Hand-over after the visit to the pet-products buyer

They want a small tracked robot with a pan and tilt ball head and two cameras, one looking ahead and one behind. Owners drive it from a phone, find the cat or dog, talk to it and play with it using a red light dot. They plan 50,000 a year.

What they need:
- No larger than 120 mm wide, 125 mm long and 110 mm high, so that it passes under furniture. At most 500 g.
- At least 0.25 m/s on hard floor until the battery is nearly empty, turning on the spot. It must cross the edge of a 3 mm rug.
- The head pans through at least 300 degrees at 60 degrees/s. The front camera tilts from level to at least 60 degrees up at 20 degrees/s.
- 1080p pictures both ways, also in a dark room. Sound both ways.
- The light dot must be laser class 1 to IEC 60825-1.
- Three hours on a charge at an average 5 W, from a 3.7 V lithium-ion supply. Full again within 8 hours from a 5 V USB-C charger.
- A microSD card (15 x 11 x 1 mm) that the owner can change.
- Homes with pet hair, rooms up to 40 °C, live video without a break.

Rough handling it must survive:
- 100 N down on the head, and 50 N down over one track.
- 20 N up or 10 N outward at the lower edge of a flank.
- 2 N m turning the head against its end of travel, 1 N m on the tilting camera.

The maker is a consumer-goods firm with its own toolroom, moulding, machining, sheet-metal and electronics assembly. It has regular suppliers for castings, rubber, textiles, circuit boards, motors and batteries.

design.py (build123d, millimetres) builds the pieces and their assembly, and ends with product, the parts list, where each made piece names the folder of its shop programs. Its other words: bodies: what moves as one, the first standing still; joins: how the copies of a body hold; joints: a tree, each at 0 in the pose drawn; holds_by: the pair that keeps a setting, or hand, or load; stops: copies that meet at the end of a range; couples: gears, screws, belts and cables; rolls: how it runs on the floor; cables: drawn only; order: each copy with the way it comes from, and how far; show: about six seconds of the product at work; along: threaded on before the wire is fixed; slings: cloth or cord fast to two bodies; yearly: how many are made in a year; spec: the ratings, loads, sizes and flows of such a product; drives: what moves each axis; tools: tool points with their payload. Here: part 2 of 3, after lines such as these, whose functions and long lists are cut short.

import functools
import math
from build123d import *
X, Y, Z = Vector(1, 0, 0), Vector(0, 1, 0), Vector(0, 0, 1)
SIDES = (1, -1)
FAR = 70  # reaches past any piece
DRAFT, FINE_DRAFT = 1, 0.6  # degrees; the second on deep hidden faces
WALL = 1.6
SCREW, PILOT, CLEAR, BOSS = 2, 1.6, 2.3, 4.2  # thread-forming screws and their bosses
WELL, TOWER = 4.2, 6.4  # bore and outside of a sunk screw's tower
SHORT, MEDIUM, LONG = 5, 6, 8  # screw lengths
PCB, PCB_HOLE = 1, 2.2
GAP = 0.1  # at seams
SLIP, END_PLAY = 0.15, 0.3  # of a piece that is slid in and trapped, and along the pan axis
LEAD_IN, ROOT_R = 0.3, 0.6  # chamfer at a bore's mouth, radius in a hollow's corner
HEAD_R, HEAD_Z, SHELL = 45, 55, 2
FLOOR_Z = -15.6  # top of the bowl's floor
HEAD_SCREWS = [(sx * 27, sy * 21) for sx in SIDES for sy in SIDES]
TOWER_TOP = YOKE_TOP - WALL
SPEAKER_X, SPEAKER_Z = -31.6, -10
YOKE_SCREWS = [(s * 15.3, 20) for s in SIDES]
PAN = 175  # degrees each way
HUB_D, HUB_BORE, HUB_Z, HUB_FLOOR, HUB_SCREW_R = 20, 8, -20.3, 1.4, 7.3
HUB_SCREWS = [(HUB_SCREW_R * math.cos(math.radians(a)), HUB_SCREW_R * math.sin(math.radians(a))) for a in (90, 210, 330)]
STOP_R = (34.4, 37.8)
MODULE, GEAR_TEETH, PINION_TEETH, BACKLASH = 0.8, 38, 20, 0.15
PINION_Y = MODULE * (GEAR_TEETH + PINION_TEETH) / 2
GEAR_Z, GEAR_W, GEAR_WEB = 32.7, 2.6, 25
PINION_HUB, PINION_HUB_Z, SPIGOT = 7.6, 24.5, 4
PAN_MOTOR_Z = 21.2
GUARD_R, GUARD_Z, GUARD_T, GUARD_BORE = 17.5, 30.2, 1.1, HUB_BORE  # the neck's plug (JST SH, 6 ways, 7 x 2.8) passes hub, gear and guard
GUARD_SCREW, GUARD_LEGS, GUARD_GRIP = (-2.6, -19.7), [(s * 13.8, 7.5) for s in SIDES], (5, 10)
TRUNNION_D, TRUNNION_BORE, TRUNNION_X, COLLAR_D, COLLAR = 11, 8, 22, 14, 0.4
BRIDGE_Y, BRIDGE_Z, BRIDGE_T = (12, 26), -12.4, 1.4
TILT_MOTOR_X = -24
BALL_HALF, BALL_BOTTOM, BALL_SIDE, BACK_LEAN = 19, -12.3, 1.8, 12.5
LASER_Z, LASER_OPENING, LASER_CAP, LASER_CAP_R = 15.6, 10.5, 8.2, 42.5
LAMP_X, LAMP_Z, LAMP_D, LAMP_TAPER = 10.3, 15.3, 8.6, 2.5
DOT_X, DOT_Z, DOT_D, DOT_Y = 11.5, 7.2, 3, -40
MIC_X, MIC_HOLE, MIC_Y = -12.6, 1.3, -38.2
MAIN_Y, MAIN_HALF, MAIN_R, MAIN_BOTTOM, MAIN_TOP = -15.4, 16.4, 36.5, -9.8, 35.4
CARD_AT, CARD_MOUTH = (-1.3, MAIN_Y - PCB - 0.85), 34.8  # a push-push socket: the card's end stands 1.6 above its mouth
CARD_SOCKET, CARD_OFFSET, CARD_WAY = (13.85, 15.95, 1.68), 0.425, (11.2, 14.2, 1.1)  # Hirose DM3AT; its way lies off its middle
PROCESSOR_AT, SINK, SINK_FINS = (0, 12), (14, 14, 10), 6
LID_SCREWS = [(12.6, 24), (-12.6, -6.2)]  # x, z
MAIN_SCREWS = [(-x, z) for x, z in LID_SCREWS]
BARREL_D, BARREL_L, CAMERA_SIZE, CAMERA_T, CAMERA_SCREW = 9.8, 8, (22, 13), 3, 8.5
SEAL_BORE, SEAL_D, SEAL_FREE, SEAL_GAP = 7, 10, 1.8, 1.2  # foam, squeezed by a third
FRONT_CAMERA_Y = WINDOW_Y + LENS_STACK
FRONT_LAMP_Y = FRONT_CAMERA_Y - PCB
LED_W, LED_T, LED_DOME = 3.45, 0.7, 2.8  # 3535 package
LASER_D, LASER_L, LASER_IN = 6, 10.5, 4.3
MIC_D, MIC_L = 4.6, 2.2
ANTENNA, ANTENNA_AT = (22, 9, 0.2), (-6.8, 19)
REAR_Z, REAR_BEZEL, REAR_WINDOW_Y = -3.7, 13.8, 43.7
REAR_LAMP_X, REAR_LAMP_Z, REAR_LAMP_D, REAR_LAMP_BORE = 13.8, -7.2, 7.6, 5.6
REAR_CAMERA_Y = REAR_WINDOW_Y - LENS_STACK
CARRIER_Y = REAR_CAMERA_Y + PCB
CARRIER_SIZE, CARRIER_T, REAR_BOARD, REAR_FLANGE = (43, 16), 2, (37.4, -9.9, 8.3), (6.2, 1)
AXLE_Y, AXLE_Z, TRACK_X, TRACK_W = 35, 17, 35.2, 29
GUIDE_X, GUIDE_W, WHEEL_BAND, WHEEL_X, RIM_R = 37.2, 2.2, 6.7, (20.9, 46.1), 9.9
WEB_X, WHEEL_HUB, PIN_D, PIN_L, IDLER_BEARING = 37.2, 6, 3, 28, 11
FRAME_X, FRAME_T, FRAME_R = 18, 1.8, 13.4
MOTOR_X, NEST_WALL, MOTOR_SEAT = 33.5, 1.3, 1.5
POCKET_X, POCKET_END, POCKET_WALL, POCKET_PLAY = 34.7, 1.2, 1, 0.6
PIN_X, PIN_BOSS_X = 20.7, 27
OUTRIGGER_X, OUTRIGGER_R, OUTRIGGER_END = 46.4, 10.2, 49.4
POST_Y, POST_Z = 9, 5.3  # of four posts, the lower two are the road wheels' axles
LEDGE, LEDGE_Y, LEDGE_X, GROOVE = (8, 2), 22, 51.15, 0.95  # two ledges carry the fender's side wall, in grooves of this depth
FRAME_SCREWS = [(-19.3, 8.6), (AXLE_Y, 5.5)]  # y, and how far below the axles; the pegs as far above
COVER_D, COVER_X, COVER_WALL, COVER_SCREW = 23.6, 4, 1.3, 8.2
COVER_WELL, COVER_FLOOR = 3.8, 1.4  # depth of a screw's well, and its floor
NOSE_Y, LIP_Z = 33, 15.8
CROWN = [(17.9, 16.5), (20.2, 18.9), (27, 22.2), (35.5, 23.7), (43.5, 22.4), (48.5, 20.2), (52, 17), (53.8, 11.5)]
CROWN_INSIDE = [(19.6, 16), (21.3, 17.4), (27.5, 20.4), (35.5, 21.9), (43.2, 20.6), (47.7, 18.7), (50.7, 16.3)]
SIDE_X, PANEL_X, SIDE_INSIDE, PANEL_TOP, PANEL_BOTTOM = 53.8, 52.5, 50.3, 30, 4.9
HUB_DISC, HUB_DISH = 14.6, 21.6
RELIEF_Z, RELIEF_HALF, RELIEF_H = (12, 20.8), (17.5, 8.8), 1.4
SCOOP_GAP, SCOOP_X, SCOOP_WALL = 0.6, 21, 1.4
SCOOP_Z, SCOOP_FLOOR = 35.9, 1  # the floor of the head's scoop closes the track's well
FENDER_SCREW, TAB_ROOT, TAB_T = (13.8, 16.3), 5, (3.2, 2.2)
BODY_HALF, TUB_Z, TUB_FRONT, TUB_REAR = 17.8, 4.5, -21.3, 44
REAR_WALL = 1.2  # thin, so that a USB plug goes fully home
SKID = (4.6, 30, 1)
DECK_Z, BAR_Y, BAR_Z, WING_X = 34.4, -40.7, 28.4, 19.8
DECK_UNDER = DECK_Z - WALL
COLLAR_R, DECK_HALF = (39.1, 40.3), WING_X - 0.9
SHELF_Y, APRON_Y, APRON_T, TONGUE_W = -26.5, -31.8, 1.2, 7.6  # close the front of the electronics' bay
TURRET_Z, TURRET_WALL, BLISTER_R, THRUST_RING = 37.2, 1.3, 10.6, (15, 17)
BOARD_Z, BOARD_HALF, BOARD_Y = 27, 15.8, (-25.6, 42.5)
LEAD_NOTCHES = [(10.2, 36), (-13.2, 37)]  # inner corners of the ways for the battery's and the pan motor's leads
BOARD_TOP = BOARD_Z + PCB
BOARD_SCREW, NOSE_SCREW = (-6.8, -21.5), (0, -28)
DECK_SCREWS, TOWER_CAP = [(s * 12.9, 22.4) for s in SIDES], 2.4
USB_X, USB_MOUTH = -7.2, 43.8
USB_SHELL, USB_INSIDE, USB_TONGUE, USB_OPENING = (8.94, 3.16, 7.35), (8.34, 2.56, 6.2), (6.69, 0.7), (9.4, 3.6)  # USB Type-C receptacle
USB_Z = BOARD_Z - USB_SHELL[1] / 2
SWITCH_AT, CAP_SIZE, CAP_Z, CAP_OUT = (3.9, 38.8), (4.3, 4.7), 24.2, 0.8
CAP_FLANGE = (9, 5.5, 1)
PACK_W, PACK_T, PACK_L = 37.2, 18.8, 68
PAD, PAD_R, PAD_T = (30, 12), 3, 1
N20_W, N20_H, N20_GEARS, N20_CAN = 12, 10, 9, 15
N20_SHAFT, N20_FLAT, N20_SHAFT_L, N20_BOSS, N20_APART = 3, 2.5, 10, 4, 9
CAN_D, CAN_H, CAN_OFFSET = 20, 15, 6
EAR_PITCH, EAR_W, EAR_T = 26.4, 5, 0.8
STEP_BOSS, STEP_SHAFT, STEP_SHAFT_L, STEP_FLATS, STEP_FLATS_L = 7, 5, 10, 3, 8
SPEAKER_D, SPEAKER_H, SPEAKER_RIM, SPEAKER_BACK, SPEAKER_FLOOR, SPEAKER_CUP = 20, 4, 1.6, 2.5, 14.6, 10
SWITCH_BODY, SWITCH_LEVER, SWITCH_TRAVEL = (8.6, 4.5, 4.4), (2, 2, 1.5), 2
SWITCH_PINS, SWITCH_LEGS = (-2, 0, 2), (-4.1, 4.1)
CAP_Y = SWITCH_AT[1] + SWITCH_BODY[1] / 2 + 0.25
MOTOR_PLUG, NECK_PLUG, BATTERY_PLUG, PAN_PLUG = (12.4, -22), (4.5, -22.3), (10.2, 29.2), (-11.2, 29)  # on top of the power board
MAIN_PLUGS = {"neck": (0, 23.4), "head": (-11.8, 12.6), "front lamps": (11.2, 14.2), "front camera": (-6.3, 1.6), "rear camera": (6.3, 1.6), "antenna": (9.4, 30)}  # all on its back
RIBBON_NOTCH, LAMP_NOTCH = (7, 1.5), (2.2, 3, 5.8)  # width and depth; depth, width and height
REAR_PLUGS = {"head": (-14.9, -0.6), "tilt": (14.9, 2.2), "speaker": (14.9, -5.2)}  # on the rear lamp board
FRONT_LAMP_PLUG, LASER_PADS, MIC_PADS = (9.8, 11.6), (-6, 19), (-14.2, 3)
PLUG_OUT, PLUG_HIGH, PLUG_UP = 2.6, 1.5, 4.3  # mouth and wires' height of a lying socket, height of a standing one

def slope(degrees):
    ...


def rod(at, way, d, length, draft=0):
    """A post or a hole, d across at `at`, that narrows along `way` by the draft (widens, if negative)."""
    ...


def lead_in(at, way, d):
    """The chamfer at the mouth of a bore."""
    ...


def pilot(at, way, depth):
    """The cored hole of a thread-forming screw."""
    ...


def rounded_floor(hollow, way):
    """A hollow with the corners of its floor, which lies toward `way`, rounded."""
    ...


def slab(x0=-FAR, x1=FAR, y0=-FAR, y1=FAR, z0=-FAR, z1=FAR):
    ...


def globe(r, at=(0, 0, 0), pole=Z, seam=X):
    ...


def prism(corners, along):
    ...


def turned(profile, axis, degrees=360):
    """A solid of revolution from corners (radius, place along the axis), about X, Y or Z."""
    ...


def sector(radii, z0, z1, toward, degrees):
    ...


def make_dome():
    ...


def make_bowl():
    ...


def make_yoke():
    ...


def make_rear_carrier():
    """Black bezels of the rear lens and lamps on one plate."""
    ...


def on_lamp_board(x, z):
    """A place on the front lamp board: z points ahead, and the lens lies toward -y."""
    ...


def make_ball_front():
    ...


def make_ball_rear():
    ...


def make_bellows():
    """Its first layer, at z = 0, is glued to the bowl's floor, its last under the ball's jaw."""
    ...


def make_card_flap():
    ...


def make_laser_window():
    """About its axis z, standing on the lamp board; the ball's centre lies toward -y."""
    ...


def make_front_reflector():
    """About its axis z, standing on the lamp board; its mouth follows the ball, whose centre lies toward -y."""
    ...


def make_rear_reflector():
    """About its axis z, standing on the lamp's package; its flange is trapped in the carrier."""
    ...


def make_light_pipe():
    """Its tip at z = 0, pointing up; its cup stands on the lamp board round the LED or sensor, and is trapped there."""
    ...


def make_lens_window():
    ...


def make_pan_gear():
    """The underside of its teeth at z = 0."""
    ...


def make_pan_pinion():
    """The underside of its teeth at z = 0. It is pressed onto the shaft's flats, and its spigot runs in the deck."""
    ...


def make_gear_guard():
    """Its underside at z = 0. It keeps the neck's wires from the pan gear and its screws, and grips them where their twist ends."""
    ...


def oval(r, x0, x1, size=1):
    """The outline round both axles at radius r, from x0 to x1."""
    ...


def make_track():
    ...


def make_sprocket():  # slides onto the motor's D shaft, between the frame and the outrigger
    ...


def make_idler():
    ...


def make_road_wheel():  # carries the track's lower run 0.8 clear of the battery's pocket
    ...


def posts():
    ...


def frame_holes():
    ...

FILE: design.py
def make_track_frame():
    """The same piece serves the right side, turned over about y."""
    face = FRAME_X + FRAME_T
    cover_floor = COVER_X + COVER_WELL + COVER_FLOOR
    with BuildPart() as frame:
        add(oval(FRAME_R, FRAME_X, face))
        # battery pocket and motor nest
        with BuildSketch(Plane.YZ.offset(face)):
            SlotOverall(PACK_W + POCKET_PLAY + 2 * POCKET_WALL, PACK_T + POCKET_PLAY + 2 * POCKET_WALL)
        extrude(amount=POCKET_X + POCKET_END - face, taper=FINE_DRAFT)
        with BuildSketch(Plane.YZ.offset(face)):
            with Locations((-AXLE_Y, 0)):
                RectangleRounded(N20_W + 0.4 + 2 * NEST_WALL, N20_H + 0.4 + 2 * NEST_WALL, NEST_WALL + 0.4)
        extrude(amount=MOTOR_X + MOTOR_SEAT - face, taper=FINE_DRAFT)
        with BuildSketch(Plane.YZ.offset(FRAME_X)):
            SlotOverall(PACK_W + POCKET_PLAY, PACK_T + POCKET_PLAY)
        extrude(amount=POCKET_X - FRAME_X, taper=FINE_DRAFT, mode=Mode.SUBTRACT)
        with BuildSketch(Plane.YZ.offset(FRAME_X)):
            with Locations((-AXLE_Y, 0)):
                Rectangle(N20_W + 0.55, N20_H + 0.55)
        extrude(amount=MOTOR_X - FRAME_X, taper=FINE_DRAFT, mode=Mode.SUBTRACT)
        with BuildSketch(Plane.YZ.offset(FRAME_X)):  # lead-ins of both
            SlotOverall(PACK_W + POCKET_PLAY + 1, PACK_T + POCKET_PLAY + 1)
            with Locations((-AXLE_Y, 0)):
                Rectangle(N20_W + 1.2, N20_H + 1.2)
        extrude(amount=2 * LEAD_IN, taper=45, mode=Mode.SUBTRACT)
        add(rod((MOTOR_X, -AXLE_Y, 0), X, N20_BOSS + 0.2, 3), mode=Mode.SUBTRACT)
        for s in SIDES:
            add(rod((MOTOR_X, s * N20_APART / 2 - AXLE_Y, 0), X, 1.8, 3), mode=Mode.SUBTRACT)
            add(rod((cover_floor, -AXLE_Y, s * COVER_SCREW), X, BOSS - 0.2, FRAME_X - cover_floor + 0.5, -FINE_DRAFT))
            add(pilot((cover_floor, -AXLE_Y, s * COVER_SCREW), X, 8.5), mode=Mode.SUBTRACT)
        for y, z in posts():
            add(rod((OUTRIGGER_X, y, z), -X, BOSS, OUTRIGGER_X - POCKET_X - 0.5, -FINE_DRAFT))
            add(pilot((OUTRIGGER_X, y, z), -X, 10.4), mode=Mode.SUBTRACT)
        add(rod((PIN_BOSS_X, AXLE_Y, 0), -X, WHEEL_HUB, PIN_BOSS_X - face + 0.5, -DRAFT))
        add(rod((PIN_X - 0.2, AXLE_Y, 0), X, PIN_D + SLIP, 10), mode=Mode.SUBTRACT)
        add(lead_in((PIN_BOSS_X, AXLE_Y, 0), -X, PIN_D + SLIP), mode=Mode.SUBTRACT)
        for y, z in frame_holes():
            add(rod((FRAME_X, y, z), X, CLEAR, FRAME_T), mode=Mode.SUBTRACT)
    return frame.part


def make_outrigger():  # carries the outer ends of the wheels and the fender's side wall, inside the belt
    face, pin_end = OUTRIGGER_X + WALL, PIN_X + PIN_L + 0.2
    with BuildPart() as outrigger:
        add(oval(OUTRIGGER_R, OUTRIGGER_X, OUTRIGGER_END))
        add(oval(OUTRIGGER_R - 1.2, face, FAR), mode=Mode.SUBTRACT)
        for s, bore, bore_end, end in ((-1, WHEEL_HUB, OUTRIGGER_END, OUTRIGGER_END), (1, PIN_D + SLIP, pin_end, pin_end + 1)):  # the pin's bore is blind
            add(rod((face, s * AXLE_Y, 0), X, bore + 3, end - face, DRAFT))
            add(rod((OUTRIGGER_X, s * AXLE_Y, 0), X, bore, bore_end - OUTRIGGER_X), mode=Mode.SUBTRACT)
            add(lead_in((OUTRIGGER_X, s * AXLE_Y, 0), X, bore), mode=Mode.SUBTRACT)
        for y, z in posts():
            add(rod((OUTRIGGER_X, y, z), X, CLEAR, WALL), mode=Mode.SUBTRACT)
        with BuildSketch(Plane.YZ.offset(face)):
            with GridLocations(2 * LEDGE_Y, 0, 2, 1):
                Rectangle(*LEDGE)
        extrude(amount=LEDGE_X - face, taper=DRAFT)
        with BuildSketch(Plane.YZ.offset(OUTRIGGER_X)):  # a driver reaches the frame's screws, so that the track unit comes off whole
            with Locations(*frame_holes()):
                Circle(WELL / 2 + 0.1)
            with Locations(*[(y, math.copysign(OUTRIGGER_R, z)) for y, z in frame_holes()[:2]]):
                Rectangle(WELL + 0.2, 2 * (OUTRIGGER_R - FRAME_SCREWS[0][1]))
        extrude(amount=5, mode=Mode.SUBTRACT)
    return outrigger.part


def make_motor_cover():
    """About the x axis."""
    length, floor = FRAME_X - COVER_X, COVER_X + COVER_WELL
    with BuildPart() as cover:
        add(rod((FRAME_X, 0, 0), -X, COVER_D, length, FINE_DRAFT))
        fillet(cover.edges().group_by(Axis.X)[0], 0.4)
        add(rounded_floor(rod((FRAME_X, 0, 0), -X, COVER_D - 2 * COVER_WALL, length - COVER_WALL, FINE_DRAFT), -X), mode=Mode.SUBTRACT)
        for s in SIDES:
            at = Vector(floor, 0, s * COVER_SCREW)
            add(rod(at + X * COVER_FLOOR, -X, TOWER - 0.2, COVER_WELL + 0.5, -DRAFT))
            add(rod(at, -X, WELL, COVER_WELL, -DRAFT), mode=Mode.SUBTRACT)
            add(rod(at, X, CLEAR, COVER_FLOOR), mode=Mode.SUBTRACT)
            notch = prism([(FRAME_X + 1, 9, -1.2), (FRAME_X + 1, 9, 1.2), (FRAME_X - 3, 9, 1), (FRAME_X - 3, 9, -1)], Y * 5)
            add(notch.rotate(Axis.X, s * 58), mode=Mode.SUBTRACT)  # the leads' way into the bay, on either side of the robot
    return cover.part


def swept_crown(points, last_way=None):
    """A crowned section run along the fender and turned down round both ends."""
    curve = [Vector(x, -NOSE_Y, LIP_Z + r) for x, r in points]
    first = (curve[1] - curve[0] + Z * 0.5).normalized()
    crown = Edge.make_spline(curve, [first, last_way]) if last_way else Edge.make_spline(curve)
    corners = [curve[-1], Vector(curve[-1].X, -NOSE_Y, LIP_Z), Vector(curve[0].X, -NOSE_Y, LIP_Z), curve[0]]
    section = Face(Wire([crown, *(Edge.make_line(a, b) for a, b in zip(corners, corners[1:]))]))
    nose = Solid.revolve(section, 90, Axis((0, -NOSE_Y, LIP_Z), X))
    return Solid.extrude(section, Y * 2 * NOSE_Y).fuse(nose, nose.mirror(Plane.XZ)).clean()


def between_drafted(x0, x1):
    """Between two upright faces, given at the top of the side wall, that open downward."""
    spread = lambda z: (PANEL_TOP - z) * slope(FINE_DRAFT)
    return prism([(x0 - spread(0), -FAR, 0), (x1 + spread(0), -FAR, 0), (x1 + spread(50), -FAR, 50), (x0 - spread(50), -FAR, 50)], Y * 2 * FAR)


def scoop(wall=0, floor=0):
    """The head's hollow in the fender's crown, or its underside."""
    return globe(HEAD_R + SCOOP_GAP + wall, (0, 0, HEAD_Z), seam=-X) & slab(z0=SCOOP_Z - floor)


@functools.cache
def fender_room():
    return (swept_crown(CROWN_INSIDE) & between_drafted(FRAME_X + FRAME_T + 0.1, SIDE_INSIDE)) - scoop(SCOOP_WALL, SCOOP_FLOOR)


def ledge_grooves():
    """Inside the side wall, open downward."""
    half, top = LEDGE[0] / 2 + 0.2, AXLE_Z + LEDGE[1] / 2 + 0.2
    foot = half + top * slope(3 * DRAFT)
    groove = prism([(SIDE_INSIDE - 1, y, z) for y, z in ((-foot, 0), (foot, 0), (half, top), (-half, top))], X * 3) & between_drafted(0, SIDE_INSIDE + GROOVE)
    return [Pos(0, s * LEDGE_Y, 0) * groove for s in SIDES]


def make_fender():
    """The same piece serves the right side, turned about z."""
    axles = Pos(0, 0, AXLE_Z)
    (z0, z1), (foot, top) = RELIEF_Z, RELIEF_HALF
    with BuildPart(mode=Mode.PRIVATE) as side:
        add(axles * oval(FRAME_R, SIDE_INSIDE - 1, SIDE_X))
        chamfer(side.faces().sort_by(Axis.X)[-1].edges(), SIDE_X - PANEL_X - 0.1)
        add([slab(z0=LIP_Z), between_drafted(0, SIDE_INSIDE)], mode=Mode.SUBTRACT)
    with BuildPart() as fender:
        add(swept_crown(CROWN, Vector(0.12, 0, -1).normalized()) & between_drafted(FRAME_X + 0.15, FAR))
        add(rod((0, 0, SCOOP_Z), -Z, 2 * COLLAR_R[1], SCOOP_Z - DECK_UNDER - 0.5) & slab(x0=DECK_HALF + 0.3))  # the floor runs on to the deck's collar
        add(fender_room(), mode=Mode.SUBTRACT)
        add(side.part)
        add(ledge_grooves(), mode=Mode.SUBTRACT)
        edge = FRAME_R + 0.2
        add(axles * oval(edge, 0, SCOOP_X).fuse(slab(0, SCOOP_X, -AXLE_Y - edge, AXLE_Y + edge, z1=0)), mode=Mode.SUBTRACT)
        add(scoop(), mode=Mode.SUBTRACT)
        # sunk panel between two hub rings, with its raised trapezoid
        with BuildSketch(Plane.YZ.offset(PANEL_X)) as panel:
            with Locations((0, PANEL_TOP)):
                Rectangle(2 * AXLE_Y, PANEL_TOP, align=(Align.CENTER, Align.MAX))
            with Locations((-AXLE_Y, AXLE_Z), (AXLE_Y, AXLE_Z)):
                Circle(FRAME_R + 0.4, mode=Mode.SUBTRACT)
            fillet(panel.vertices().group_by(Axis.Y)[-1], ROOT_R)
        extrude(amount=5, mode=Mode.SUBTRACT)
        with BuildSketch(Plane.YZ.offset(SIDE_X)):  # its lower edge lies above the rings'
            with Locations((0, PANEL_BOTTOM)):
                Rectangle(2 * AXLE_Y, PANEL_BOTTOM, align=(Align.CENTER, Align.MAX))
            with Locations((-AXLE_Y, AXLE_Z), (AXLE_Y, AXLE_Z)):
                Circle(FRAME_R, mode=Mode.SUBTRACT)
        extrude(amount=-5, mode=Mode.SUBTRACT)
        with BuildSketch(Plane.YZ.offset(PANEL_X)):
            Polygon((-foot, z0), (foot, z0), (top, z1), (-top, z1), align=None)
        with BuildSketch(Plane.YZ.offset(PANEL_X + RELIEF_H)):
            Polygon((3.2 - foot, z0 + 0.2), (foot - 3.2, z0 + 0.2), (top - 2.2, z1 - 1), (2.2 - top, z1 - 1), align=None)
        loft(ruled=True)
        disc, dish = HUB_DISC / 2, HUB_DISH / 2
        with Locations((0, -AXLE_Y, AXLE_Z), (0, AXLE_Y, AXLE_Z)):
            add(turned([(0, PANEL_X + 0.2), (disc - 0.2, PANEL_X + 0.2), (disc, PANEL_X - 0.3), (disc + 0.3, PANEL_X - 0.3), (disc + 0.6, PANEL_X + 0.3), (dish + 0.5, SIDE_X + 0.2), (0, SIDE_X + 0.2)], X), mode=Mode.SUBTRACT)
        # two bosses reach under the deck, on tabs that spread along the inner edge and centre the gear guard
        x, y = FENDER_SCREW
        for s in SIDES:
            add(rod((x, s * y, DECK_UNDER), -Z, BOSS, DECK_UNDER - BOARD_TOP - GAP, DRAFT))
            for end, thick in zip((BODY_HALF, FRAME_X + 1.2), TAB_T):
                tab = prism([(x, s * (y + BOSS / 2), DECK_UNDER), (end, s * (y + BOSS / 2), DECK_UNDER), (end, s * TAB_ROOT, DECK_UNDER), (x, s * TAB_ROOT, DECK_UNDER)], -Z * thick)
                add(tab - rod((0, 0, 0), Z, 2 * (GUARD_R + SLIP), FAR))
            add(pilot((x, s * y, DECK_UNDER), -Z, 6), mode=Mode.SUBTRACT)
    return fender.part


def make_battery_pad():  # foam, squeezed between the pack and its pocket's end
    with BuildPart() as pad:
        with BuildSketch():
            RectangleRounded(*PAD, PAD_R)
        extrude(amount=PAD_T)
    return pad.part


# ---------------------------------------------------------------- body

def tub_room():
    """The hollow of the tub, open upward."""
    half, y0, y1, top = BODY_HALF - WALL, TUB_FRONT + WALL + 0.2, TUB_REAR - REAR_WALL, DECK_Z + 1
    run = (top - TUB_Z - WALL) * slope(FINE_DRAFT)
    across = prism([(run - half, -FAR, TUB_Z + WALL), (half - run, -FAR, TUB_Z + WALL), (half, -FAR, top), (-half, -FAR, top)], Y * 2 * FAR)
    along = prism([(-FAR, y0 + run, TUB_Z + WALL), (-FAR, y1 - run, TUB_Z + WALL), (-FAR, y1, top), (-FAR, y0, top)], X * 2 * FAR)
    under_motor = rod((0, PINION_Y + CAN_OFFSET, TUB_Z + WALL - 0.3), Z, CAN_D + 1, 1)
    return rounded_floor(across & along, -Z).fuse(under_motor)


def wall_tie(x, y, top):
    """The web between a post of the tub and its side wall."""
    low, run = TUB_Z + WALL / 2, (top - TUB_Z) * slope(FINE_DRAFT)
    return prism([(x, y - 1.5, top), (x, y + 1.5, top), (x, y + 1.5 + run, low), (x, y - 1.5 - run, low)], X * (math.copysign(BODY_HALF - 1, x) - x))


def pan_motor_screws():
    return [(s * EAR_PITCH / 2, PINION_Y + CAN_OFFSET) for s in SIDES]


def cap_x():
    return SWITCH_AT[0] - SWITCH_TRAVEL / 2


def make_tub():
    floor, lean = TUB_Z + WALL, slope(FINE_DRAFT)
    front_top = TUB_FRONT - (BOARD_Z - TUB_Z) * lean
    with BuildPart() as tub:
        with BuildSketch(Plane.YZ):
            Polygon((TUB_FRONT, TUB_Z), (TUB_REAR, TUB_Z), (TUB_REAR, DECK_Z), (TUB_REAR - REAR_WALL - 0.05, DECK_Z), (TUB_REAR - REAR_WALL - 0.05, DECK_UNDER),
                    (PACK_W / 2 + 0.7, DECK_UNDER), (PACK_W / 2 + 0.5, BOARD_Z), (front_top, BOARD_Z), align=None)
        extrude(amount=BODY_HALF, both=True)
        add(tub_room(), mode=Mode.SUBTRACT)
        # windows for the battery, open at the top for its lead, and bosses and pegs for the track frames
        for s in SIDES:
            with BuildSketch(Plane.YZ.offset(s * (BODY_HALF - 2.5))):
                with Locations((0, AXLE_Z)):
                    SlotOverall(PACK_W + 0.4, PACK_T + 0.4)
                    Rectangle(PACK_W - 4, PACK_T, align=(Align.CENTER, Align.MIN))
            extrude(amount=s * 3, mode=Mode.SUBTRACT)
            for y, drop in FRAME_SCREWS:
                z, inner = AXLE_Z - drop, BODY_HALF - 6
                with BuildSketch(Plane.XY.offset(floor - 0.5)):
                    with Locations((s * (inner + 2.6), max(y, TUB_FRONT + BOSS / 2 + GAP))):
                        Rectangle(5.2, BOSS)
                extrude(amount=z + 1.9 - floor + 0.5, taper=FINE_DRAFT)
                add(rod((s * BODY_HALF, y, z), X * s, BOSS, FRAME_X - BODY_HALF))
                add(pilot((s * FRAME_X, y, z), -X * s, 5.2), mode=Mode.SUBTRACT)
                add(rod((s * BODY_HALF, y, AXLE_Z + drop), X * s, CLEAR - 0.1, 1.7, 3 * DRAFT))
        # towers for the deck's screws and bosses of the pan motor
        for x, y in DECK_SCREWS:
            add(rod((x, y, BOARD_Z), -Z, TOWER, BOARD_Z - floor + 0.5, -FINE_DRAFT))
            add(wall_tie(x, y, BOARD_Z))
        for x, y in pan_motor_screws():
            add(rod((x, y, PAN_MOTOR_Z - EAR_T), -Z, BOSS - 0.2, PAN_MOTOR_Z - floor, -FINE_DRAFT))
            add(wall_tie(x, y, PAN_MOTOR_Z - EAR_T))
            add(pilot((x, y, PAN_MOTOR_Z - EAR_T), -Z, 12), mode=Mode.SUBTRACT)
        for x, y in DECK_SCREWS:
            add(rod((x, y, BOARD_Z - TOWER_CAP), -Z, WELL, BOARD_Z, -FINE_DRAFT), mode=Mode.SUBTRACT)
            add(rod((x, y, BOARD_Z), -Z, CLEAR, 3), mode=Mode.SUBTRACT)
        with BuildSketch(Plane.XY.offset(BOARD_Z)):  # two posts carry the deck under the front of the head
            with Locations(*[(s * (BODY_HALF - 0.85), TUB_FRONT + 1.2) for s in SIDES]):
                Rectangle(1.5, 2.6)
        extrude(amount=DECK_UNDER - BOARD_Z, taper=FINE_DRAFT)
        # a shelf reaches to the motor covers, and its tongue between them takes the deck's front screw
        with BuildSketch(Plane.XY.offset(BOARD_Z)):
            for width, y in ((2 * BODY_HALF, SHELF_Y), (TONGUE_W, APRON_Y)):
                with Locations((0, y)):
                    Rectangle(width, TUB_FRONT + 0.5 - y, align=(Align.CENTER, Align.MIN))
            with Locations(NOSE_SCREW):
                Circle(CLEAR / 2, mode=Mode.SUBTRACT)
        extrude(amount=-WALL)
        add(rod((*BOARD_SCREW, BOARD_Z), -Z, BOSS, 6, DRAFT))
        add(pilot((*BOARD_SCREW, BOARD_Z), -Z, 4.8), mode=Mode.SUBTRACT)
        # rear panel and skid
        with BuildSketch(Plane.XZ.offset(-TUB_REAR)):
            with Locations((USB_X, USB_Z)):
                SlotOverall(*USB_OPENING)
            with Locations((SWITCH_AT[0], CAP_Z)):
                Rectangle(CAP_SIZE[0] + SWITCH_TRAVEL + 0.6, CAP_SIZE[1] + 0.4)
        extrude(amount=2.5, mode=Mode.SUBTRACT)
        with BuildSketch(Plane.XY.offset(TUB_Z)):
            with Locations((0, TUB_REAR - 2 - SKID[1] / 2)):
                RectangleRounded(*SKID[:2], 1)
        extrude(amount=-SKID[2], taper=5)
    return tub.part


def turret_outline(inset, z):
    """The deck's raised middle, over the pan gear and its pinion."""
    with BuildSketch(Plane.XY.offset(z), mode=Mode.PRIVATE) as outline:
        Circle(BODY_HALF - 0.05 - inset)
        with Locations((0, PINION_Y / 2)):
            SlotCenterToCenter(PINION_Y, 2 * (BLISTER_R - inset), rotation=90)
    return outline.sketch


def make_deck():
    rear, ceiling, thrust = TUB_REAR - REAR_WALL - 0.2, TURRET_Z - WALL, HEAD_Z + FLOOR_Z - WALL
    def section(y, low, shoulder, wing, land):
        half = [(BODY_HALF, low), (BODY_HALF + 0.08, shoulder), (wing, DECK_Z - land), (wing, DECK_Z)]
        return [(x, y, z) for x, z in half] + [(-x, y, z) for x, z in half[::-1]]
    turret, hollow = turret_outline(0, DECK_Z), turret_outline(TURRET_WALL, DECK_UNDER)
    with BuildPart() as deck:
        add(prism(section(BAR_Y + 1, DECK_UNDER, DECK_UNDER + 0.1, DECK_HALF, 0.5), Y * (rear - BAR_Y - 1)))
        add(prism(section(rear - WALL, DECK_UNDER, DECK_UNDER + 0.1, WING_X, 0.7), Y * WALL))
        bar = prism(section(BAR_Y, BAR_Z, DECK_UNDER - 1.3, WING_X, 0.7), Y * 2)
        add(bar & prism([(-FAR, BAR_Y, DECK_Z), (-FAR, BAR_Y + 0.1, BAR_Z), (-FAR, BAR_Y + WALL - 0.1, BAR_Z), (-FAR, BAR_Y + WALL, DECK_Z)], X * 2 * FAR))
        # a collar runs on under the bowl's skirt
        add(turned([(COLLAR_R[0], DECK_Z), (COLLAR_R[1], DECK_Z), (COLLAR_R[1], SCOOP_Z), (COLLAR_R[0], SCOOP_Z)], Z) & slab(-DECK_HALF, DECK_HALF))
        # an apron comes down to the motor covers and the tub's tongue
        for width, foot in ((2 * BODY_HALF, AXLE_Z + COVER_D / 2 - 0.3), (TONGUE_W, BOARD_Z)):
            with BuildSketch(Plane.XY.offset(DECK_UNDER)):
                with Locations((0, APRON_Y)):
                    Rectangle(width, APRON_T, align=(Align.CENTER, Align.MIN))
            extrude(amount=foot - DECK_UNDER, taper=FINE_DRAFT)
        with BuildSketch(Plane.XY.offset(DECK_UNDER)):  # a web ties it to the nose screw's boss
            with Locations(NOSE_SCREW):
                Rectangle(BOSS - 0.2, NOSE_SCREW[1] - APRON_Y - APRON_T / 2, align=(Align.CENTER, Align.MAX))
        extrude(amount=BOARD_Z - DECK_UNDER, taper=FINE_DRAFT)
        # turret with the pan journal's bore, thrust ring and stop
        extrude(turret, TURRET_Z - DECK_Z, dir=Z)
        extrude(hollow, ceiling - DECK_UNDER, dir=Z, mode=Mode.SUBTRACT)
        add(turned([(THRUST_RING[0], TURRET_Z), (THRUST_RING[1], TURRET_Z), (THRUST_RING[1] - 0.3, thrust), (THRUST_RING[0] + 0.3, thrust)], Z))
        add(rod((0, 0, ceiling), Z, HUB_D + 0.25, 3), mode=Mode.SUBTRACT)
        add(lead_in((0, 0, TURRET_Z), -Z, HUB_D + 0.25), mode=Mode.SUBTRACT)
        add(rod((0, PINION_Y, ceiling), Z, SPIGOT + 0.25, 3), mode=Mode.SUBTRACT)
        add(lead_in((0, PINION_Y, ceiling), Z, SPIGOT + 0.25), mode=Mode.SUBTRACT)
        add(sector((PINION_Y + BLISTER_R - 0.6, STOP_R[1]), DECK_Z - 0.2, thrust - 0.25, 90, 180 - PAN))
        # from between the motor covers a driver reaches each screw of the dome, as the head is turned
        add(rod((0, -math.hypot(*HEAD_SCREWS[0]), DECK_UNDER), Z, WELL + 0.2, WALL), mode=Mode.SUBTRACT)
        # bosses
        for (x, y), foot in [(at, BOARD_TOP) for at in DECK_SCREWS] + [(NOSE_SCREW, BOARD_Z)]:
            add(rod((x, y, foot), Z, BOSS, DECK_UNDER - foot + 0.2, -DRAFT))
            add(pilot((x, y, foot), Z, DECK_Z - foot - 1.1), mode=Mode.SUBTRACT)
        at = Vector(*GUARD_SCREW, GUARD_Z + GUARD_T)
        add(rod(at, Z, BOSS, SHORT))
        add(pilot(at, Z, SHORT), mode=Mode.SUBTRACT)
        for x, y in fender_screws():
            add(rod((x, y, DECK_UNDER), Z, CLEAR, 3), mode=Mode.SUBTRACT)
    return deck.part


def fender_screws():
    return [(sx * FENDER_SCREW[0], sy * FENDER_SCREW[1]) for sx in SIDES for sy in SIDES]


def make_switch_cap():
    """The back of its flange at z = 0, the knob up; x and y as the rear panel is seen. It is trapped between switch and panel."""
    length = TUB_REAR + CAP_OUT - CAP_Y
    with BuildPart() as cap:
        with BuildSketch():
            with Locations((0, -GAP)):
                Rectangle(*CAP_FLANGE[:2])
        extrude(amount=CAP_FLANGE[2])
        with BuildSketch(Plane.XY.offset(CAP_FLANGE[2])):
            Rectangle(*CAP_SIZE)
        extrude(amount=length - CAP_FLANGE[2], taper=DRAFT)
        chamfer(cap.edges().group_by(Axis.Z)[-1], 0.3)
        with BuildSketch():
            with Locations((0, BOARD_Z - SWITCH_BODY[2] / 2 - CAP_Z)):
                Rectangle(SWITCH_LEVER[0] + SLIP, SWITCH_LEVER[2] + SLIP)
        extrude(amount=SWITCH_LEVER[1], mode=Mode.SUBTRACT)
    return cap.part


# ---------------------------------------------------------------- circuit boards, bare

def make_power_board():
    with BuildPart() as board:
        with BuildSketch():
            with Locations((0, sum(BOARD_Y) / 2)):
                RectangleRounded(2 * BOARD_HALF, BOARD_Y[1] - BOARD_Y[0], 1)
            with Locations((0, PINION_Y + 0.5)):
                SlotCenterToCenter(1, PINION_HUB + 1, rotation=90, mode=Mode.SUBTRACT)
            for x, y in LEAD_NOTCHES:
                with Locations((x + math.copysign(5, x), y + 5)):
                    RectangleRounded(10, 10, 1, mode=Mode.SUBTRACT)
            with Locations(BOARD_SCREW, *DECK_SCREWS):
                Circle(PCB_HOLE / 2, mode=Mode.SUBTRACT)
            with Locations(SWITCH_AT):
                with Locations(*[(x, 0) for x in SWITCH_PINS]):
                    Circle(0.45, mode=Mode.SUBTRACT)
                with Locations(*[(x, 0) for x in SWITCH_LEGS]):
                    Circle(0.75, mode=Mode.SUBTRACT)
        extrude(amount=PCB)
    return board.part


def make_main_board():
    with BuildPart() as board:
        with BuildSketch():
            Circle(MAIN_R)
            with Locations((0, MAIN_BOTTOM)):
                Rectangle(2 * MAIN_HALF, MAIN_TOP - MAIN_BOTTOM, align=(Align.CENTER, Align.MIN), mode=Mode.INTERSECT)
            with Locations((MAIN_PLUGS["front camera"][0], MAIN_BOTTOM)):  # the leads from the front come round through two notches
                RectangleRounded(RIBBON_NOTCH[0], 2 * RIBBON_NOTCH[1], 1, mode=Mode.SUBTRACT)
            with Locations((MAIN_HALF, LAMP_NOTCH[2])):
                RectangleRounded(2 * LAMP_NOTCH[0], LAMP_NOTCH[1], 1, mode=Mode.SUBTRACT)
            with Locations(*LID_SCREWS, *MAIN_SCREWS):
                Circle(PCB_HOLE / 2, mode=Mode.SUBTRACT)
        extrude(amount=PCB)
    return board.part


def make_front_lamp_board():
    with BuildPart() as board:
        with BuildSketch():
            Circle(22.9)
            Polygon((-9.1, -7), (9.1, -7), (9.9, -3.4), (16.2, -3.4), (16.2, 30), (-16.2, 30), (-16.2, -3.4), (-9.9, -3.4), align=None, mode=Mode.INTERSECT)
            Circle(BARREL_D / 2 + 0.2, mode=Mode.SUBTRACT)
            with Locations((0, LASER_Z)):
                Circle(LASER_D / 2 + 0.2, mode=Mode.SUBTRACT)
            with GridLocations(2 * CAMERA_SCREW, 0, 2, 1):
                Circle(PCB_HOLE / 2, mode=Mode.SUBTRACT)
        extrude(amount=PCB)
    return board.part


def make_rear_lamp_board():
    with BuildPart() as board:
        with BuildSketch():
            width, low, high = REAR_BOARD
            with Locations((0, (low + high) / 2)):
                RectangleRounded(width, high - low, 2)
            Circle(BARREL_D / 2 + 0.2, mode=Mode.SUBTRACT)
            with GridLocations(2 * CAMERA_SCREW, 0, 2, 1):
                Circle(PCB_HOLE / 2, mode=Mode.SUBTRACT)
        extrude(amount=PCB)
    return board.part


# ---------------------------------------------------------------- bought units

def make_gear_motor():
    """N20: the gearbox's front at z = 0, the shaft up."""
    top = Align.CENTER, Align.CENTER, Align.MAX
    with BuildPart() as motor:
        Box(N20_W, N20_H, 1.5, align=top)
        with Locations((0, 0, 1 - N20_GEARS)):
            Box(N20_W, N20_H, 1, align=top)
        with Locations(*[(s * (N20_W / 2 - 1.1), s * (1.1 - N20_H / 2), -0.5) for s in SIDES]):
            Cylinder(1, N20_GEARS - 1, align=top)  # posts between the plates
        add(rod((-1.8, -1.8, 0.8 - N20_GEARS), Z, 5.8, 3.2))  # a middle gear
        add(rod((0, 0, 0), Z, N20_BOSS, 0.8))
        Cylinder(N20_SHAFT / 2 + 0.03, 4, mode=Mode.SUBTRACT)
        with GridLocations(N20_APART, 0, 2, 1):
            Cylinder(0.8, 4, mode=Mode.SUBTRACT)
        with BuildSketch(Plane.XY.offset(-N20_GEARS)):
            Circle(N20_W / 2)
            Rectangle(N20_W + 1, N20_H, mode=Mode.INTERSECT)
        extrude(amount=-N20_CAN)
        with Locations((0, 0, -N20_GEARS - N20_CAN)):
            Cylinder(2.5, 1, align=top)
            with GridLocations(8, 0, 2, 1):
                Box(0.4, 1.8, 3, align=top)  # terminals
    return motor.part


def make_gear_motor_shaft():
    with BuildPart() as shaft:
        add(rod((0, 0, -4.5), Z, N20_SHAFT, N20_SHAFT_L + 4.5))
        chamfer(shaft.edges().group_by(Axis.Z)[-1], LEAD_IN)
        add(slab(y0=N20_FLAT - N20_SHAFT / 2, z0=1), mode=Mode.SUBTRACT)
        with BuildSketch(Plane.XY.offset(-4.5)):
            Circle(3.3)
            with PolarLocations(3.5, 22):
                Rectangle(0.9, 0.5)  # teeth of the last gear
        extrude(amount=2.8)
    return shaft.part

def make_stepper():
    """The ears' face at z = 0, the shaft up, the can toward -y."""
    with BuildPart() as motor:
        add(rod((0, -CAN_OFFSET, 0), -Z, CAN_D, CAN_H))
        fillet(motor.edges().group_by(Axis.Z)[0], 0.8)
        with BuildSketch():
            with Locations((0, -CAN_OFFSET)):
                SlotOverall(EAR_PITCH + EAR_W, EAR_W)
                with GridLocations(EAR_PITCH, 0, 2, 1):
                    Circle(CLEAR / 2, mode=Mode.SUBTRACT)
        extrude(amount=-EAR_T)
        add(rod((0, 0, 0), Z, STEP_BOSS, 1.5))
        add(slab(-5, 5, -CAN_OFFSET, -CAN_OFFSET - CAN_D / 2 - 2.2, -1.5, -11))  # cover of the leads
        Cylinder(STEP_SHAFT / 2 + 0.05, 12, mode=Mode.SUBTRACT)
    return motor.part


def make_stepper_shaft():
    with BuildPart() as shaft:
        add(rod((0, 0, -5.5), Z, STEP_SHAFT, STEP_SHAFT_L + 5.5))
        chamfer(shaft.edges().group_by(Axis.Z)[-1], LEAD_IN)
        for s in SIDES:
            add(slab(y0=s * STEP_FLATS / 2, y1=s * FAR, z0=STEP_SHAFT_L - STEP_FLATS_L), mode=Mode.SUBTRACT)
    return shaft.part


def make_battery():
    with BuildPart() as pack:
        with BuildSketch(Plane.YZ):
            SlotOverall(PACK_W, PACK_T)
        extrude(amount=PACK_L / 2, both=True)
        fillet([e for f in pack.faces().filter_by(Axis.X) for e in f.edges()], 0.8)
    return pack.part


def make_camera():
    """The flange's face at z = 0, the lens up."""
    with BuildPart() as camera:
        with BuildSketch():
            SlotOverall(*CAMERA_SIZE)
            with GridLocations(2 * CAMERA_SCREW, 0, 2, 1):
                Circle(PCB_HOLE / 2, mode=Mode.SUBTRACT)
        extrude(amount=-CAMERA_T)
        add(rod((0, 0, 0), Z, BARREL_D, BARREL_L))
        add(rod((0, 0, BARREL_L), -Z, SEAL_BORE, 1.5), mode=Mode.SUBTRACT)
        add(slab(-5.5, 5.5, -1.5, 1.5, -CAMERA_T, -CAMERA_T - 1.5))  # socket of its lead
    return camera.part


def make_camera_lens():
    with BuildPart() as lens:
        with BuildSketch(Plane.XZ):
            with BuildLine():
                Polyline((0, BARREL_L + 0.9), (0, BARREL_L - 1.5), (SEAL_BORE / 2, BARREL_L - 1.5), (SEAL_BORE / 2, BARREL_L - 0.1))
                TangentArc((0, BARREL_L + 0.9), (SEAL_BORE / 2, BARREL_L - 0.1), tangent=(1, 0))
            make_face()
        revolve(axis=Axis.Z)
    return lens.part


def make_lens_seal():
    with BuildPart() as seal:
        Cylinder(SEAL_D / 2, SEAL_FREE)
        Cylinder(SEAL_BORE / 2, SEAL_FREE, mode=Mode.SUBTRACT)
    return seal.part


def make_lamp():
    with BuildPart() as lamp:
        Box(LED_W, LED_W, LED_T, align=(Align.CENTER, Align.CENTER, Align.MIN))
        add(rod((0, 0, LED_T), Z, LED_DOME, 1.5))
        fillet(lamp.edges().group_by(Axis.Z)[-1], 1)
    return lamp.part


def make_laser():
    """Its front at z = 0, the beam up."""
    with BuildPart() as laser:
        add(rod((0, 0, 0), -Z, LASER_D, LASER_L))
        chamfer(laser.edges().filter_by(GeomType.CIRCLE), 0.3)
        add(rod((0, 0, 0), -Z, 2.5, 1), mode=Mode.SUBTRACT)
    return laser.part


def make_microphone():
    with BuildPart() as microphone:
        add(rod((0, 0, 0), -Z, MIC_D, MIC_L))
        chamfer(microphone.edges().group_by(Axis.Z)[-1], 0.2)
        with Locations((0, 0, -MIC_L / 2)):
            Torus(MIC_D / 2 - 0.15, 0.3)  # the boot's sealing ring
    return microphone.part


def make_antenna():
    with BuildPart() as antenna:
        Box(*ANTENNA, align=(Align.CENTER, Align.CENTER, Align.MIN))
    return antenna.part


def make_heat_sink():
    """Its taped face at z = 0."""
    length, width, height = SINK
    with BuildPart() as sink:
        Box(length, width, height, align=(Align.CENTER, Align.CENTER, Align.MIN))
        pitch = (length - 0.8) / (SINK_FINS - 1)
        with Locations((0, 0, 1.5)):
            with GridLocations(pitch, 0, SINK_FINS - 1, 1):
                Box(pitch - 0.8, width, height, align=(Align.CENTER, Align.CENTER, Align.MIN), mode=Mode.SUBTRACT)
    return sink.part


def make_speaker():
    """The rim's front at z = 0, the magnet up."""
    r, cone = SPEAKER_D / 2, SPEAKER_D / 2 - SPEAKER_RIM
    with BuildPart() as speaker:
        add(turned([(0, 0.6), (3.6, 1.3), (cone, 0.5), (cone, 0), (r, 0), (r, 1), (cone - 0.3, 1), (SPEAKER_FLOOR / 2 + 0.4, SPEAKER_BACK),
                    (SPEAKER_CUP / 2, SPEAKER_BACK), (SPEAKER_CUP / 2, SPEAKER_H), (0, SPEAKER_H)], Z))
        add(slab(-1.9, 1.9, 5.3, 7, SPEAKER_BACK - 0.1, SPEAKER_BACK + 0.7))  # terminals
    return speaker.part


def make_usb_socket():
    """Its mouth at z = 0, facing up."""
    with BuildPart() as socket:
        with BuildSketch():
            RectangleRounded(*USB_SHELL[:2], 1.5)
        extrude(amount=-USB_SHELL[2])
        with BuildSketch():
            RectangleRounded(*USB_INSIDE[:2], 1.2)
        extrude(amount=-USB_INSIDE[2], mode=Mode.SUBTRACT)
        with BuildSketch(Plane.XY.offset(-USB_INSIDE[2])):
            Rectangle(*USB_TONGUE)
        extrude(amount=4.45)
    return socket.part


def make_card_socket():
    """Seated on the board at z = 0, the middle of its mouth over the origin, open toward +y."""
    with BuildPart() as socket:
        with Locations((-CARD_OFFSET, 0)):
            Box(*CARD_SOCKET, align=(Align.CENTER, Align.MAX, Align.MIN))
        with Locations((0, 0, MAIN_Y - PCB - CARD_AT[1])):
            Box(*CARD_WAY, align=(Align.CENTER, Align.MAX, Align.CENTER), mode=Mode.SUBTRACT)
        chamfer(socket.faces().sort_by(Axis.Y)[-1].inner_wires()[0].edges(), 0.2)
    return socket.part


def make_switch():
    """Seated on the board at z = 0, the lever toward -y."""
    length, depth, height = SWITCH_BODY
    with BuildPart() as body:
        Box(length, depth, height, align=(Align.CENTER, Align.CENTER, Align.MIN))
        with Locations((0, -depth / 2, height / 2)):
            Box(SWITCH_LEVER[0] + SWITCH_TRAVEL + 0.05, 2, SWITCH_LEVER[2] + 0.2, mode=Mode.SUBTRACT)
        with Locations(*[(x, 0, -1.2) for x in SWITCH_PINS]):
            Box(0.6, 0.4, 4)
        with Locations(*[(x, 0, -1) for x in SWITCH_LEGS]):
            Box(0.3, 1.1, 4)
    return body.part


def make_switch_lever():
    with BuildPart() as lever:
        with Locations((-SWITCH_TRAVEL / 2, 0.95 - SWITCH_BODY[1] / 2, SWITCH_BODY[2] / 2)):
            Box(SWITCH_LEVER[0], SWITCH_LEVER[1] + 0.95, SWITCH_LEVER[2], align=(Align.CENTER, Align.MAX, Align.CENTER))
    return lever.part


def make_screw(length, d=SCREW, head=(3.8, 1.66), point=1.6):
    """A pan head screw: the head bears at z = 0, the shank points down."""
    r, h = head[0] / 2, head[1]
    tip = 0.2 if point > 1 else d / 2 - point
    with BuildPart() as screw:
        add(turned([(0, -length), (tip, -length), (d / 2, point - length), (d / 2, 0), (r, 0), (r, 0.55 * h), (0.68 * r, h), (0, h)], Z))
        with Locations((0, 0, h)):
            Box(d, 0.22 * d, h, mode=Mode.SUBTRACT)
            Box(0.22 * d, d, h, mode=Mode.SUBTRACT)
    return screw.part


def make_idler_pin():
    with BuildPart() as pin:
        add(rod((0, 0, 0), Z, PIN_D, PIN_L))
        chamfer(pin.edges().filter_by(GeomType.CIRCLE), 0.3)
    return pin.part


# ---------------------------------------------------------------- assembly

def facing(at, way, x=None):
    """The place at which a piece's z points along `way`."""
    return Location(Plane(at, x_dir=x, z_dir=way))


HEAD = Pos(0, 0, HEAD_Z)
UNITS = [Pos(0, 0, AXLE_Z) * Rot(0, turn, 0) for turn in (0, 180)]  # left, right
FRONT_AXLE, REAR_AXLE = Pos(0, -AXLE_Y, 0), Pos(0, AXLE_Y, 0)
MOTOR = facing((MOTOR_X, -AXLE_Y, 0), X, Y)
STEPPERS = [Pos(0, PINION_Y, PAN_MOTOR_Z) * Rot(0, 0, 180), HEAD * facing((TILT_MOTOR_X, 0, 0), X, -Y)]  # pan, tilt
CAMERAS = [HEAD * facing((0, FRONT_CAMERA_Y, 0), -Y, X), HEAD * facing((0, REAR_CAMERA_Y, REAR_Z), Y, -X)]  # front, rear
LAMPS = [HEAD * facing((s * LAMP_X, FRONT_LAMP_Y, LAMP_Z), -Y, X) for s in SIDES] + [HEAD * facing((s * REAR_LAMP_X, CARRIER_Y, REAR_LAMP_Z), Y, X) for s in SIDES]
SWITCH = Pos(*SWITCH_AT, BOARD_Z) * Rot(180, 0, 0)
BALL_WALL_PLACE = HEAD * Pos(BALL_HALF - BALL_SIDE, 0, 0) * Rot(0, 0, -FINE_DRAFT) * facing((0, *ANTENNA_AT), -X, Z)  # inside the ball's left wall
AXLES = [(y, AXLE_Z - POST_Z) for y in (-POST_Y, POST_Y)]  # of the road wheels

# Thread-forming screws by joint: where the head bears, and the way that it faces
SHORT_SCREWS = {
    "tilt motor": [HEAD * facing((TILT_MOTOR_X - EAR_T, s * EAR_PITCH / 2, CAN_OFFSET), -X) for s in SIDES],
    "pan motor": [Pos(x, y, PAN_MOTOR_Z) for x, y in pan_motor_screws()],
    "power board": [Pos(*BOARD_SCREW, BOARD_TOP)],
    "gear guard": [facing((*GUARD_SCREW, GUARD_Z), -Z)],
}
MEDIUM_SCREWS = {
    "yoke": [HEAD * Pos(x, y, BRIDGE_Z + BRIDGE_T) for x, y in YOKE_SCREWS],
    "main board": [HEAD * facing((x, MAIN_Y, z), Y) for x, z in MAIN_SCREWS],
    "pan gear": [HEAD * facing((x, y, HUB_Z - HUB_FLOOR), -Z) for x, y in HUB_SCREWS],
    "fenders": [Pos(x, y, DECK_Z) for x, y in fender_screws()],
    "nose": [facing((*NOSE_SCREW, BOARD_Z - WALL), -Z)],
    **{f"{side} cover": [unit * facing((COVER_X + COVER_WELL, -AXLE_Y, s * COVER_SCREW), -X) for s in SIDES] for side, unit in zip(("left", "right"), UNITS)},
    **{f"{side} frame": [facing((s * (FRAME_X + FRAME_T), y, AXLE_Z - drop), X * s) for y, drop in FRAME_SCREWS] for side, s in zip(("left", "right"), SIDES)},
    **{f"{side} outrigger": [facing((s * (OUTRIGGER_X + WALL), y, z), X * s) for y, z in AXLES] for side, s in zip(("left", "right"), SIDES)},
}
LONG_SCREWS = {
    **{f"{side} camera": [camera * facing((s * CAMERA_SCREW, 0, -CAMERA_T), -Z) for s in SIDES] for side, camera in zip(("front", "rear"), CAMERAS)},
    "ball": [HEAD * facing((x, MAIN_Y + WALL, z), Y) for x, z in LID_SCREWS],
    "dome": [HEAD * facing((x, y, TOWER_TOP - WALL), -Z) for x, y in HEAD_SCREWS],
    "deck": [facing((x, y, BOARD_Z - TOWER_CAP), -Z) for x, y in DECK_SCREWS],
}


def places(screws):
    return [place for joint in screws.values() for place in joint]


def screws(*joints):
    """The copies that fasten these joints."""
    kinds = {"Short screw": SHORT_SCREWS, "Screw": MEDIUM_SCREWS, "Long screw": LONG_SCREWS}
    owners = {name: [joint for joint, own in kind.items() for _ in own] for name, kind in kinds.items()}
    return [f"{name}-{k + 1}" for name, own in owners.items() for k, joint in enumerate(own) if joint in joints]


def copies(name, *numbers):
    return [f"{name}-{k}" for k in numbers]


def each(piece, where):
    return [place * piece for place in where]


if __name__ == "__main__":
    light_pipe = make_light_pipe()
    assembly = Compound(children=[
        Pos(0, 0, 0) * make_tub(),  # Tub-1
        Pos(0, 0, 0) * make_deck(),  # Deck-1
        *each(make_fender(), [Rot(0, 0, 0), Rot(0, 0, 180)]),  # Fender
        *each(make_track_frame(), UNITS),  # Track frame
        *each(make_outrigger(), UNITS),  # Outrigger
        *each(make_motor_cover(), [unit * FRONT_AXLE for unit in UNITS]),  # Motor cover
        *each(make_sprocket(), [unit * FRONT_AXLE for unit in UNITS]),  # Sprocket
        *each(make_idler(), [unit * REAR_AXLE for unit in UNITS]),  # Idler
        *each(make_idler_pin(), [unit * facing((PIN_X, AXLE_Y, 0), X) for unit in UNITS]),  # Idler pin
        *each(make_road_wheel(), [Pos(0, y, z) * Rot(0, turn, 0) for turn in (0, 180) for y, z in AXLES]),  # Road wheel
        *each(make_track(), [Rot(0, 0, turn) * Pos(TRACK_X, 0, AXLE_Z) for turn in (0, 180)]),  # Track
        *each(make_gear_motor(), [unit * MOTOR for unit in UNITS]),  # Track motor
        *each(make_gear_motor_shaft(), [unit * MOTOR for unit in UNITS]),  # Track motor shaft
        *each(make_screw(3, 1.6, (3.2, 1.3), 0.2), [unit * MOTOR * Pos(s * N20_APART / 2, 0, MOTOR_SEAT) for unit in UNITS for s in SIDES]),  # Motor screw
        Pos(0, 0, AXLE_Z) * make_battery(),  # Battery-1
        *each(make_battery_pad(), [unit * facing((POCKET_X, 0, 0), -X, Y) for unit in UNITS]),  # Battery pad
        Pos(0, 0, BOARD_Z) * make_power_board(),  # Power board-1
        facing((USB_X, USB_MOUTH, USB_Z), Y, X) * make_usb_socket(),  # USB socket-1
        SWITCH * make_switch(),  # Power switch-1
        SWITCH * make_switch_lever(),  # Power switch lever-1
        facing((cap_x(), CAP_Y, CAP_Z), Y, -X) * make_switch_cap(),  # Switch cap-1
        *each(make_stepper(), STEPPERS),  # Stepper
        *each(make_stepper_shaft(), STEPPERS),  # Stepper shaft
        Pos(0, PINION_Y, GEAR_Z) * make_pan_pinion(),  # Pan pinion-1
        Pos(0, 0, GEAR_Z) * make_pan_gear(),  # Pan gear-1
        Pos(0, 0, GUARD_Z) * make_gear_guard(),  # Gear guard-1
        HEAD * make_bowl(),  # Bowl-1
        HEAD * make_dome(),  # Dome-1
        HEAD * make_yoke(),  # Yoke-1
        HEAD * Pos(SPEAKER_X, 0, SPEAKER_Z) * make_speaker(),  # Speaker-1
        HEAD * make_rear_carrier(),  # Rear carrier-1
        CAMERAS[1] * make_rear_lamp_board(),  # Rear lamp board-1
        *each(make_rear_reflector(), [lamp * Pos(0, 0, LED_T) for lamp in LAMPS[2:]]),  # Rear reflector
        HEAD * make_ball_front(),  # Ball front-1
        HEAD * make_ball_rear(),  # Ball rear-1
        HEAD * make_card_flap(),  # Card flap-1
        HEAD * Pos(0, 0, FLOOR_Z) * make_bellows(),  # Bellows-1
        CAMERAS[0] * make_front_lamp_board(),  # Front lamp board-1
        HEAD * facing((0, MAIN_Y, 0), -Y, X) * make_main_board(),  # Main board-1
        HEAD * facing((CARD_AT[0], MAIN_Y - PCB, CARD_MOUTH), -Y, X) * make_card_socket(),  # Card socket-1
        HEAD * facing((PROCESSOR_AT[0], MAIN_Y, PROCESSOR_AT[1]), Y, X) * make_heat_sink(),  # Heat sink-1
        *each(make_front_reflector(), [HEAD * on_lamp_board(s * LAMP_X, LAMP_Z) for s in SIDES]),  # Front reflector
        HEAD * on_lamp_board(0, LASER_Z) * make_laser_window(),  # Laser window-1
        HEAD * facing((0, FRONT_LAMP_Y - LASER_IN, LASER_Z), -Y) * make_laser(),  # Laser-1
        HEAD * facing((-DOT_X, DOT_Y, DOT_Z), -Y) * light_pipe,  # Status light pipe-1
        HEAD * facing((DOT_X, DOT_Y, DOT_Z), -Y) * light_pipe,  # Sensor light pipe-1
        HEAD * facing((MIC_X, MIC_Y, 0), -Y) * make_microphone(),  # Microphone-1
        BALL_WALL_PLACE * make_antenna(),  # Antenna-1
        *each(make_lamp(), LAMPS),  # Lamp
        *each(make_camera(), CAMERAS),  # Camera
        *each(make_camera_lens(), CAMERAS),  # Camera lens
        *each(make_lens_seal(), [camera * Pos(0, 0, BARREL_L + SEAL_GAP / 2) for camera in CAMERAS]),  # Lens seal
        *each(make_lens_window(), [camera * Pos(0, 0, BARREL_L + SEAL_GAP) for camera in CAMERAS]),  # Lens window
        *each(make_screw(SHORT), places(SHORT_SCREWS)),  # Short screw
        *each(make_screw(MEDIUM), places(MEDIUM_SCREWS)),  # Screw
        *each(make_screw(LONG), places(LONG_SCREWS)),  # Long screw
    ])


def made(name, material, finish):
    return {name: {"folder": name.lower().replace(" ", "_"), "material": material, "finish": finish}}


def put(names, way=None, travel=40):
    step = {"put": [names] if isinstance(names, str) else names}
    return step | {"from": way, "travel": travel} if way else step


def track_unit(k, side, s):
    return {"group": f"{side} unit", "steps": [
        put(f"Track frame-{k}"), put([f"Track motor-{k}", f"Track motor shaft-{k}"], X * -s, 50), put(copies("Motor screw", 2 * k - 1, 2 * k), X * s, 15),
        put(f"Motor cover-{k}", X * -s), put(screws(f"{side} cover"), X * -s, 15), put(f"Idler pin-{k}", X * s), put(f"Battery pad-{k}", X * -s),
        put([f"Sprocket-{k}", f"Idler-{k}", *copies("Road wheel", 2 * k - 1, 2 * k)], X * s), put(f"Outrigger-{k}", X * s, 15), put(screws(f"{side} outrigger"), X * s, 15),
        {"put": [f"Track-{k}"], "in_place": "wound"}]}  # the endless track is stretched on over the wheels


BLACK, GREY, LIGHT, WHITE = "#2c2d30 plastic", "#c2c3c7 plastic", "#d4d5d8 plastic", "#f4f4f6 plastic"
# Both motors are ordered with these windings and ratios
N20 = "micro metal gear motor N20, 3.7 V, 0.9 A at stall, 1:50, 280 rpm, 0.015 N m rated, 0.06 N m at stall"
STEPPER = "small geared stepper 5 V 0.2 A, 1:32, can 20 mm, shaft 5 mm, 0.02 N m, 30 rpm, holds 0.03 N m unpowered, with slip clutch"
CAMERA = "camera module 1920 x 1080, MIPI, M8 lens 2 mm, 3.3 V 0.2 W"
SLIDE_SWITCH = "slide switch SPDT, 8.6 x 4.4, 2 mm travel, lever 2, right angle"
GEAR_RATIO = GEAR_TEETH / PINION_TEETH
ROAD_WHEELS = [(f"{side} {end} road wheel", side, k, (s * GUIDE_X, *axle)) for k, side, s in ((1, "left", 1), (2, "right", -1)) for end, axle in zip(("front", "rear"), AXLES)]


def wires(d, colours, *legs):
    """A wire of each colour, laid round a line through the points of its legs; a leg is a body and points on it."""
    stops = [(body, Vector(at) + Z * HEAD_Z * (body in ("head", "ball"))) for body, *points in legs for at in points]
    ways = [(b[1] - a[1]).normalized() for a, b in zip(stops, stops[1:])]
    ways = [(a + b).normalized() for a, b in zip(ways[:1] + ways, ways + ways[-1:])]
    colours, across, planes = colours.split(), Plane((0, 0, 0), z_dir=ways[0]).x_dir, []
    for (_, at), way in zip(stops, ways):
        across = (across - way * across.dot(way)).normalized()
        planes.append(Plane(at, x_dir=across, z_dir=way))
    radius = d / 2 / math.sin(math.pi / len(colours)) if len(colours) > 1 else 0
    cores = [Vector(radius, 0, 0).rotate(Axis.Z, 360 * k / len(colours)) for k in range(len(colours))]
    return [{"d": d, "finish": f"{colour} plastic", "through": [[body, plane.from_local_coords(core), plane.z_dir] for (body, _), plane in zip(stops, planes)]}
            for colour, core in zip(colours, cores)]


def from_ball(lane, d, colours, inside, arch_at, *legs):
    """A harness from the main board through the hollow trunnion, with a slack loop beside the yoke and back through its arch."""
    y1, z1 = 1.6 * math.cos(math.radians(lane)), 1.6 * math.sin(math.radians(lane))
    y2, z2 = arch_at
    loop = [(29, y1 + (y2 - y1) / 6, z1 - 1.5), (33, (y1 + y2) / 2, (z1 + z2) / 2), (29, y2 - (y2 - y1) / 6, z2 + 1.2), (TRUNNION_X + 1, y2, z2)]
    return wires(d, colours, ("ball", *inside, (BALL_HALF - 2, y1, z1), (TRUNNION_X, y1, z1)), ("head", *loop), *legs)


def main_plug(name, up=PLUG_UP, down=0):
    x, z = MAIN_PLUGS[name]
    return x, MAIN_Y + up, z - down


def rear_plug(name, up=PLUG_UP):
    x, z = REAR_PLUGS[name]
    return -x, REAR_CAMERA_Y - up, REAR_Z + z


def motor_wires(s):
    """From the motor's two terminals through the cover's notch into the bay, and in a slack bow to the power board."""
    x, y = MOTOR_PLUG
    starts = [[(7.8, -31, 17.9), (8.6, -30.3, 20.6), (12.4, -29.8, 23.6)], [(7.3, -39, 17.9), (7.3, -35, 20.6), (9.2, -31.4, 23), (13.4, -30.4, 24.2)]]
    ends = [[(16 + 0.8 * k, -28.9, 26.6), (16 + 0.8 * k, -29, 29.2), (14.2 + 0.4 * k, -29.2 + 0.7 * k, 31 + 0.7 * k), (x - 0.7 + k, -27.6, 30.6 + 0.2 * k),
             (x - 0.5 + k, y - PLUG_OUT, BOARD_TOP + PLUG_HIGH)] for k in (0, 1)]
    return [wires(0.6, colour, ("chassis", *[(s * a, b, c) for a, b, c in start + end]))[0] for colour, start, end in zip(("red", "black"), starts, ends)]


def battery_wire(k, d, colour):
    """From the pack's shoulder back under the power board, and up round its corner to the socket on top."""
    x, y, lane = BATTERY_PLUG[0] - 1.5 * k, BATTERY_PLUG[1] + 3.3, -1.4 * k
    return wires(d, colour, ("chassis", (6.9 + lane, 15, 24.4), (6.9 + lane, 22.4, 23.6), (8.4 + lane, 29.2, 22.6), (12.2 + lane, 34.6, 21.6), (13 + lane, 38.6, 22.2),
                             (13 + lane, 41.2, 25.8), (12.6 + lane, 38.6, 29.4), (x, y + 2, BOARD_TOP + 1.2), (x, y, BOARD_TOP + 1)))


def laser_wire(k, colour):
    x, z, back = LASER_PADS[0] + 2.8 * k, LASER_PADS[1] + 1.6 * k, FRONT_LAMP_Y - LASER_IN + LASER_L
    return wires(0.5, colour, ("ball", (k - 0.5, back, LASER_Z), (x / 2, back + 2.3, (z + LASER_Z) / 2), (x, back - 0.5, z), (x, FRONT_CAMERA_Y, z)))
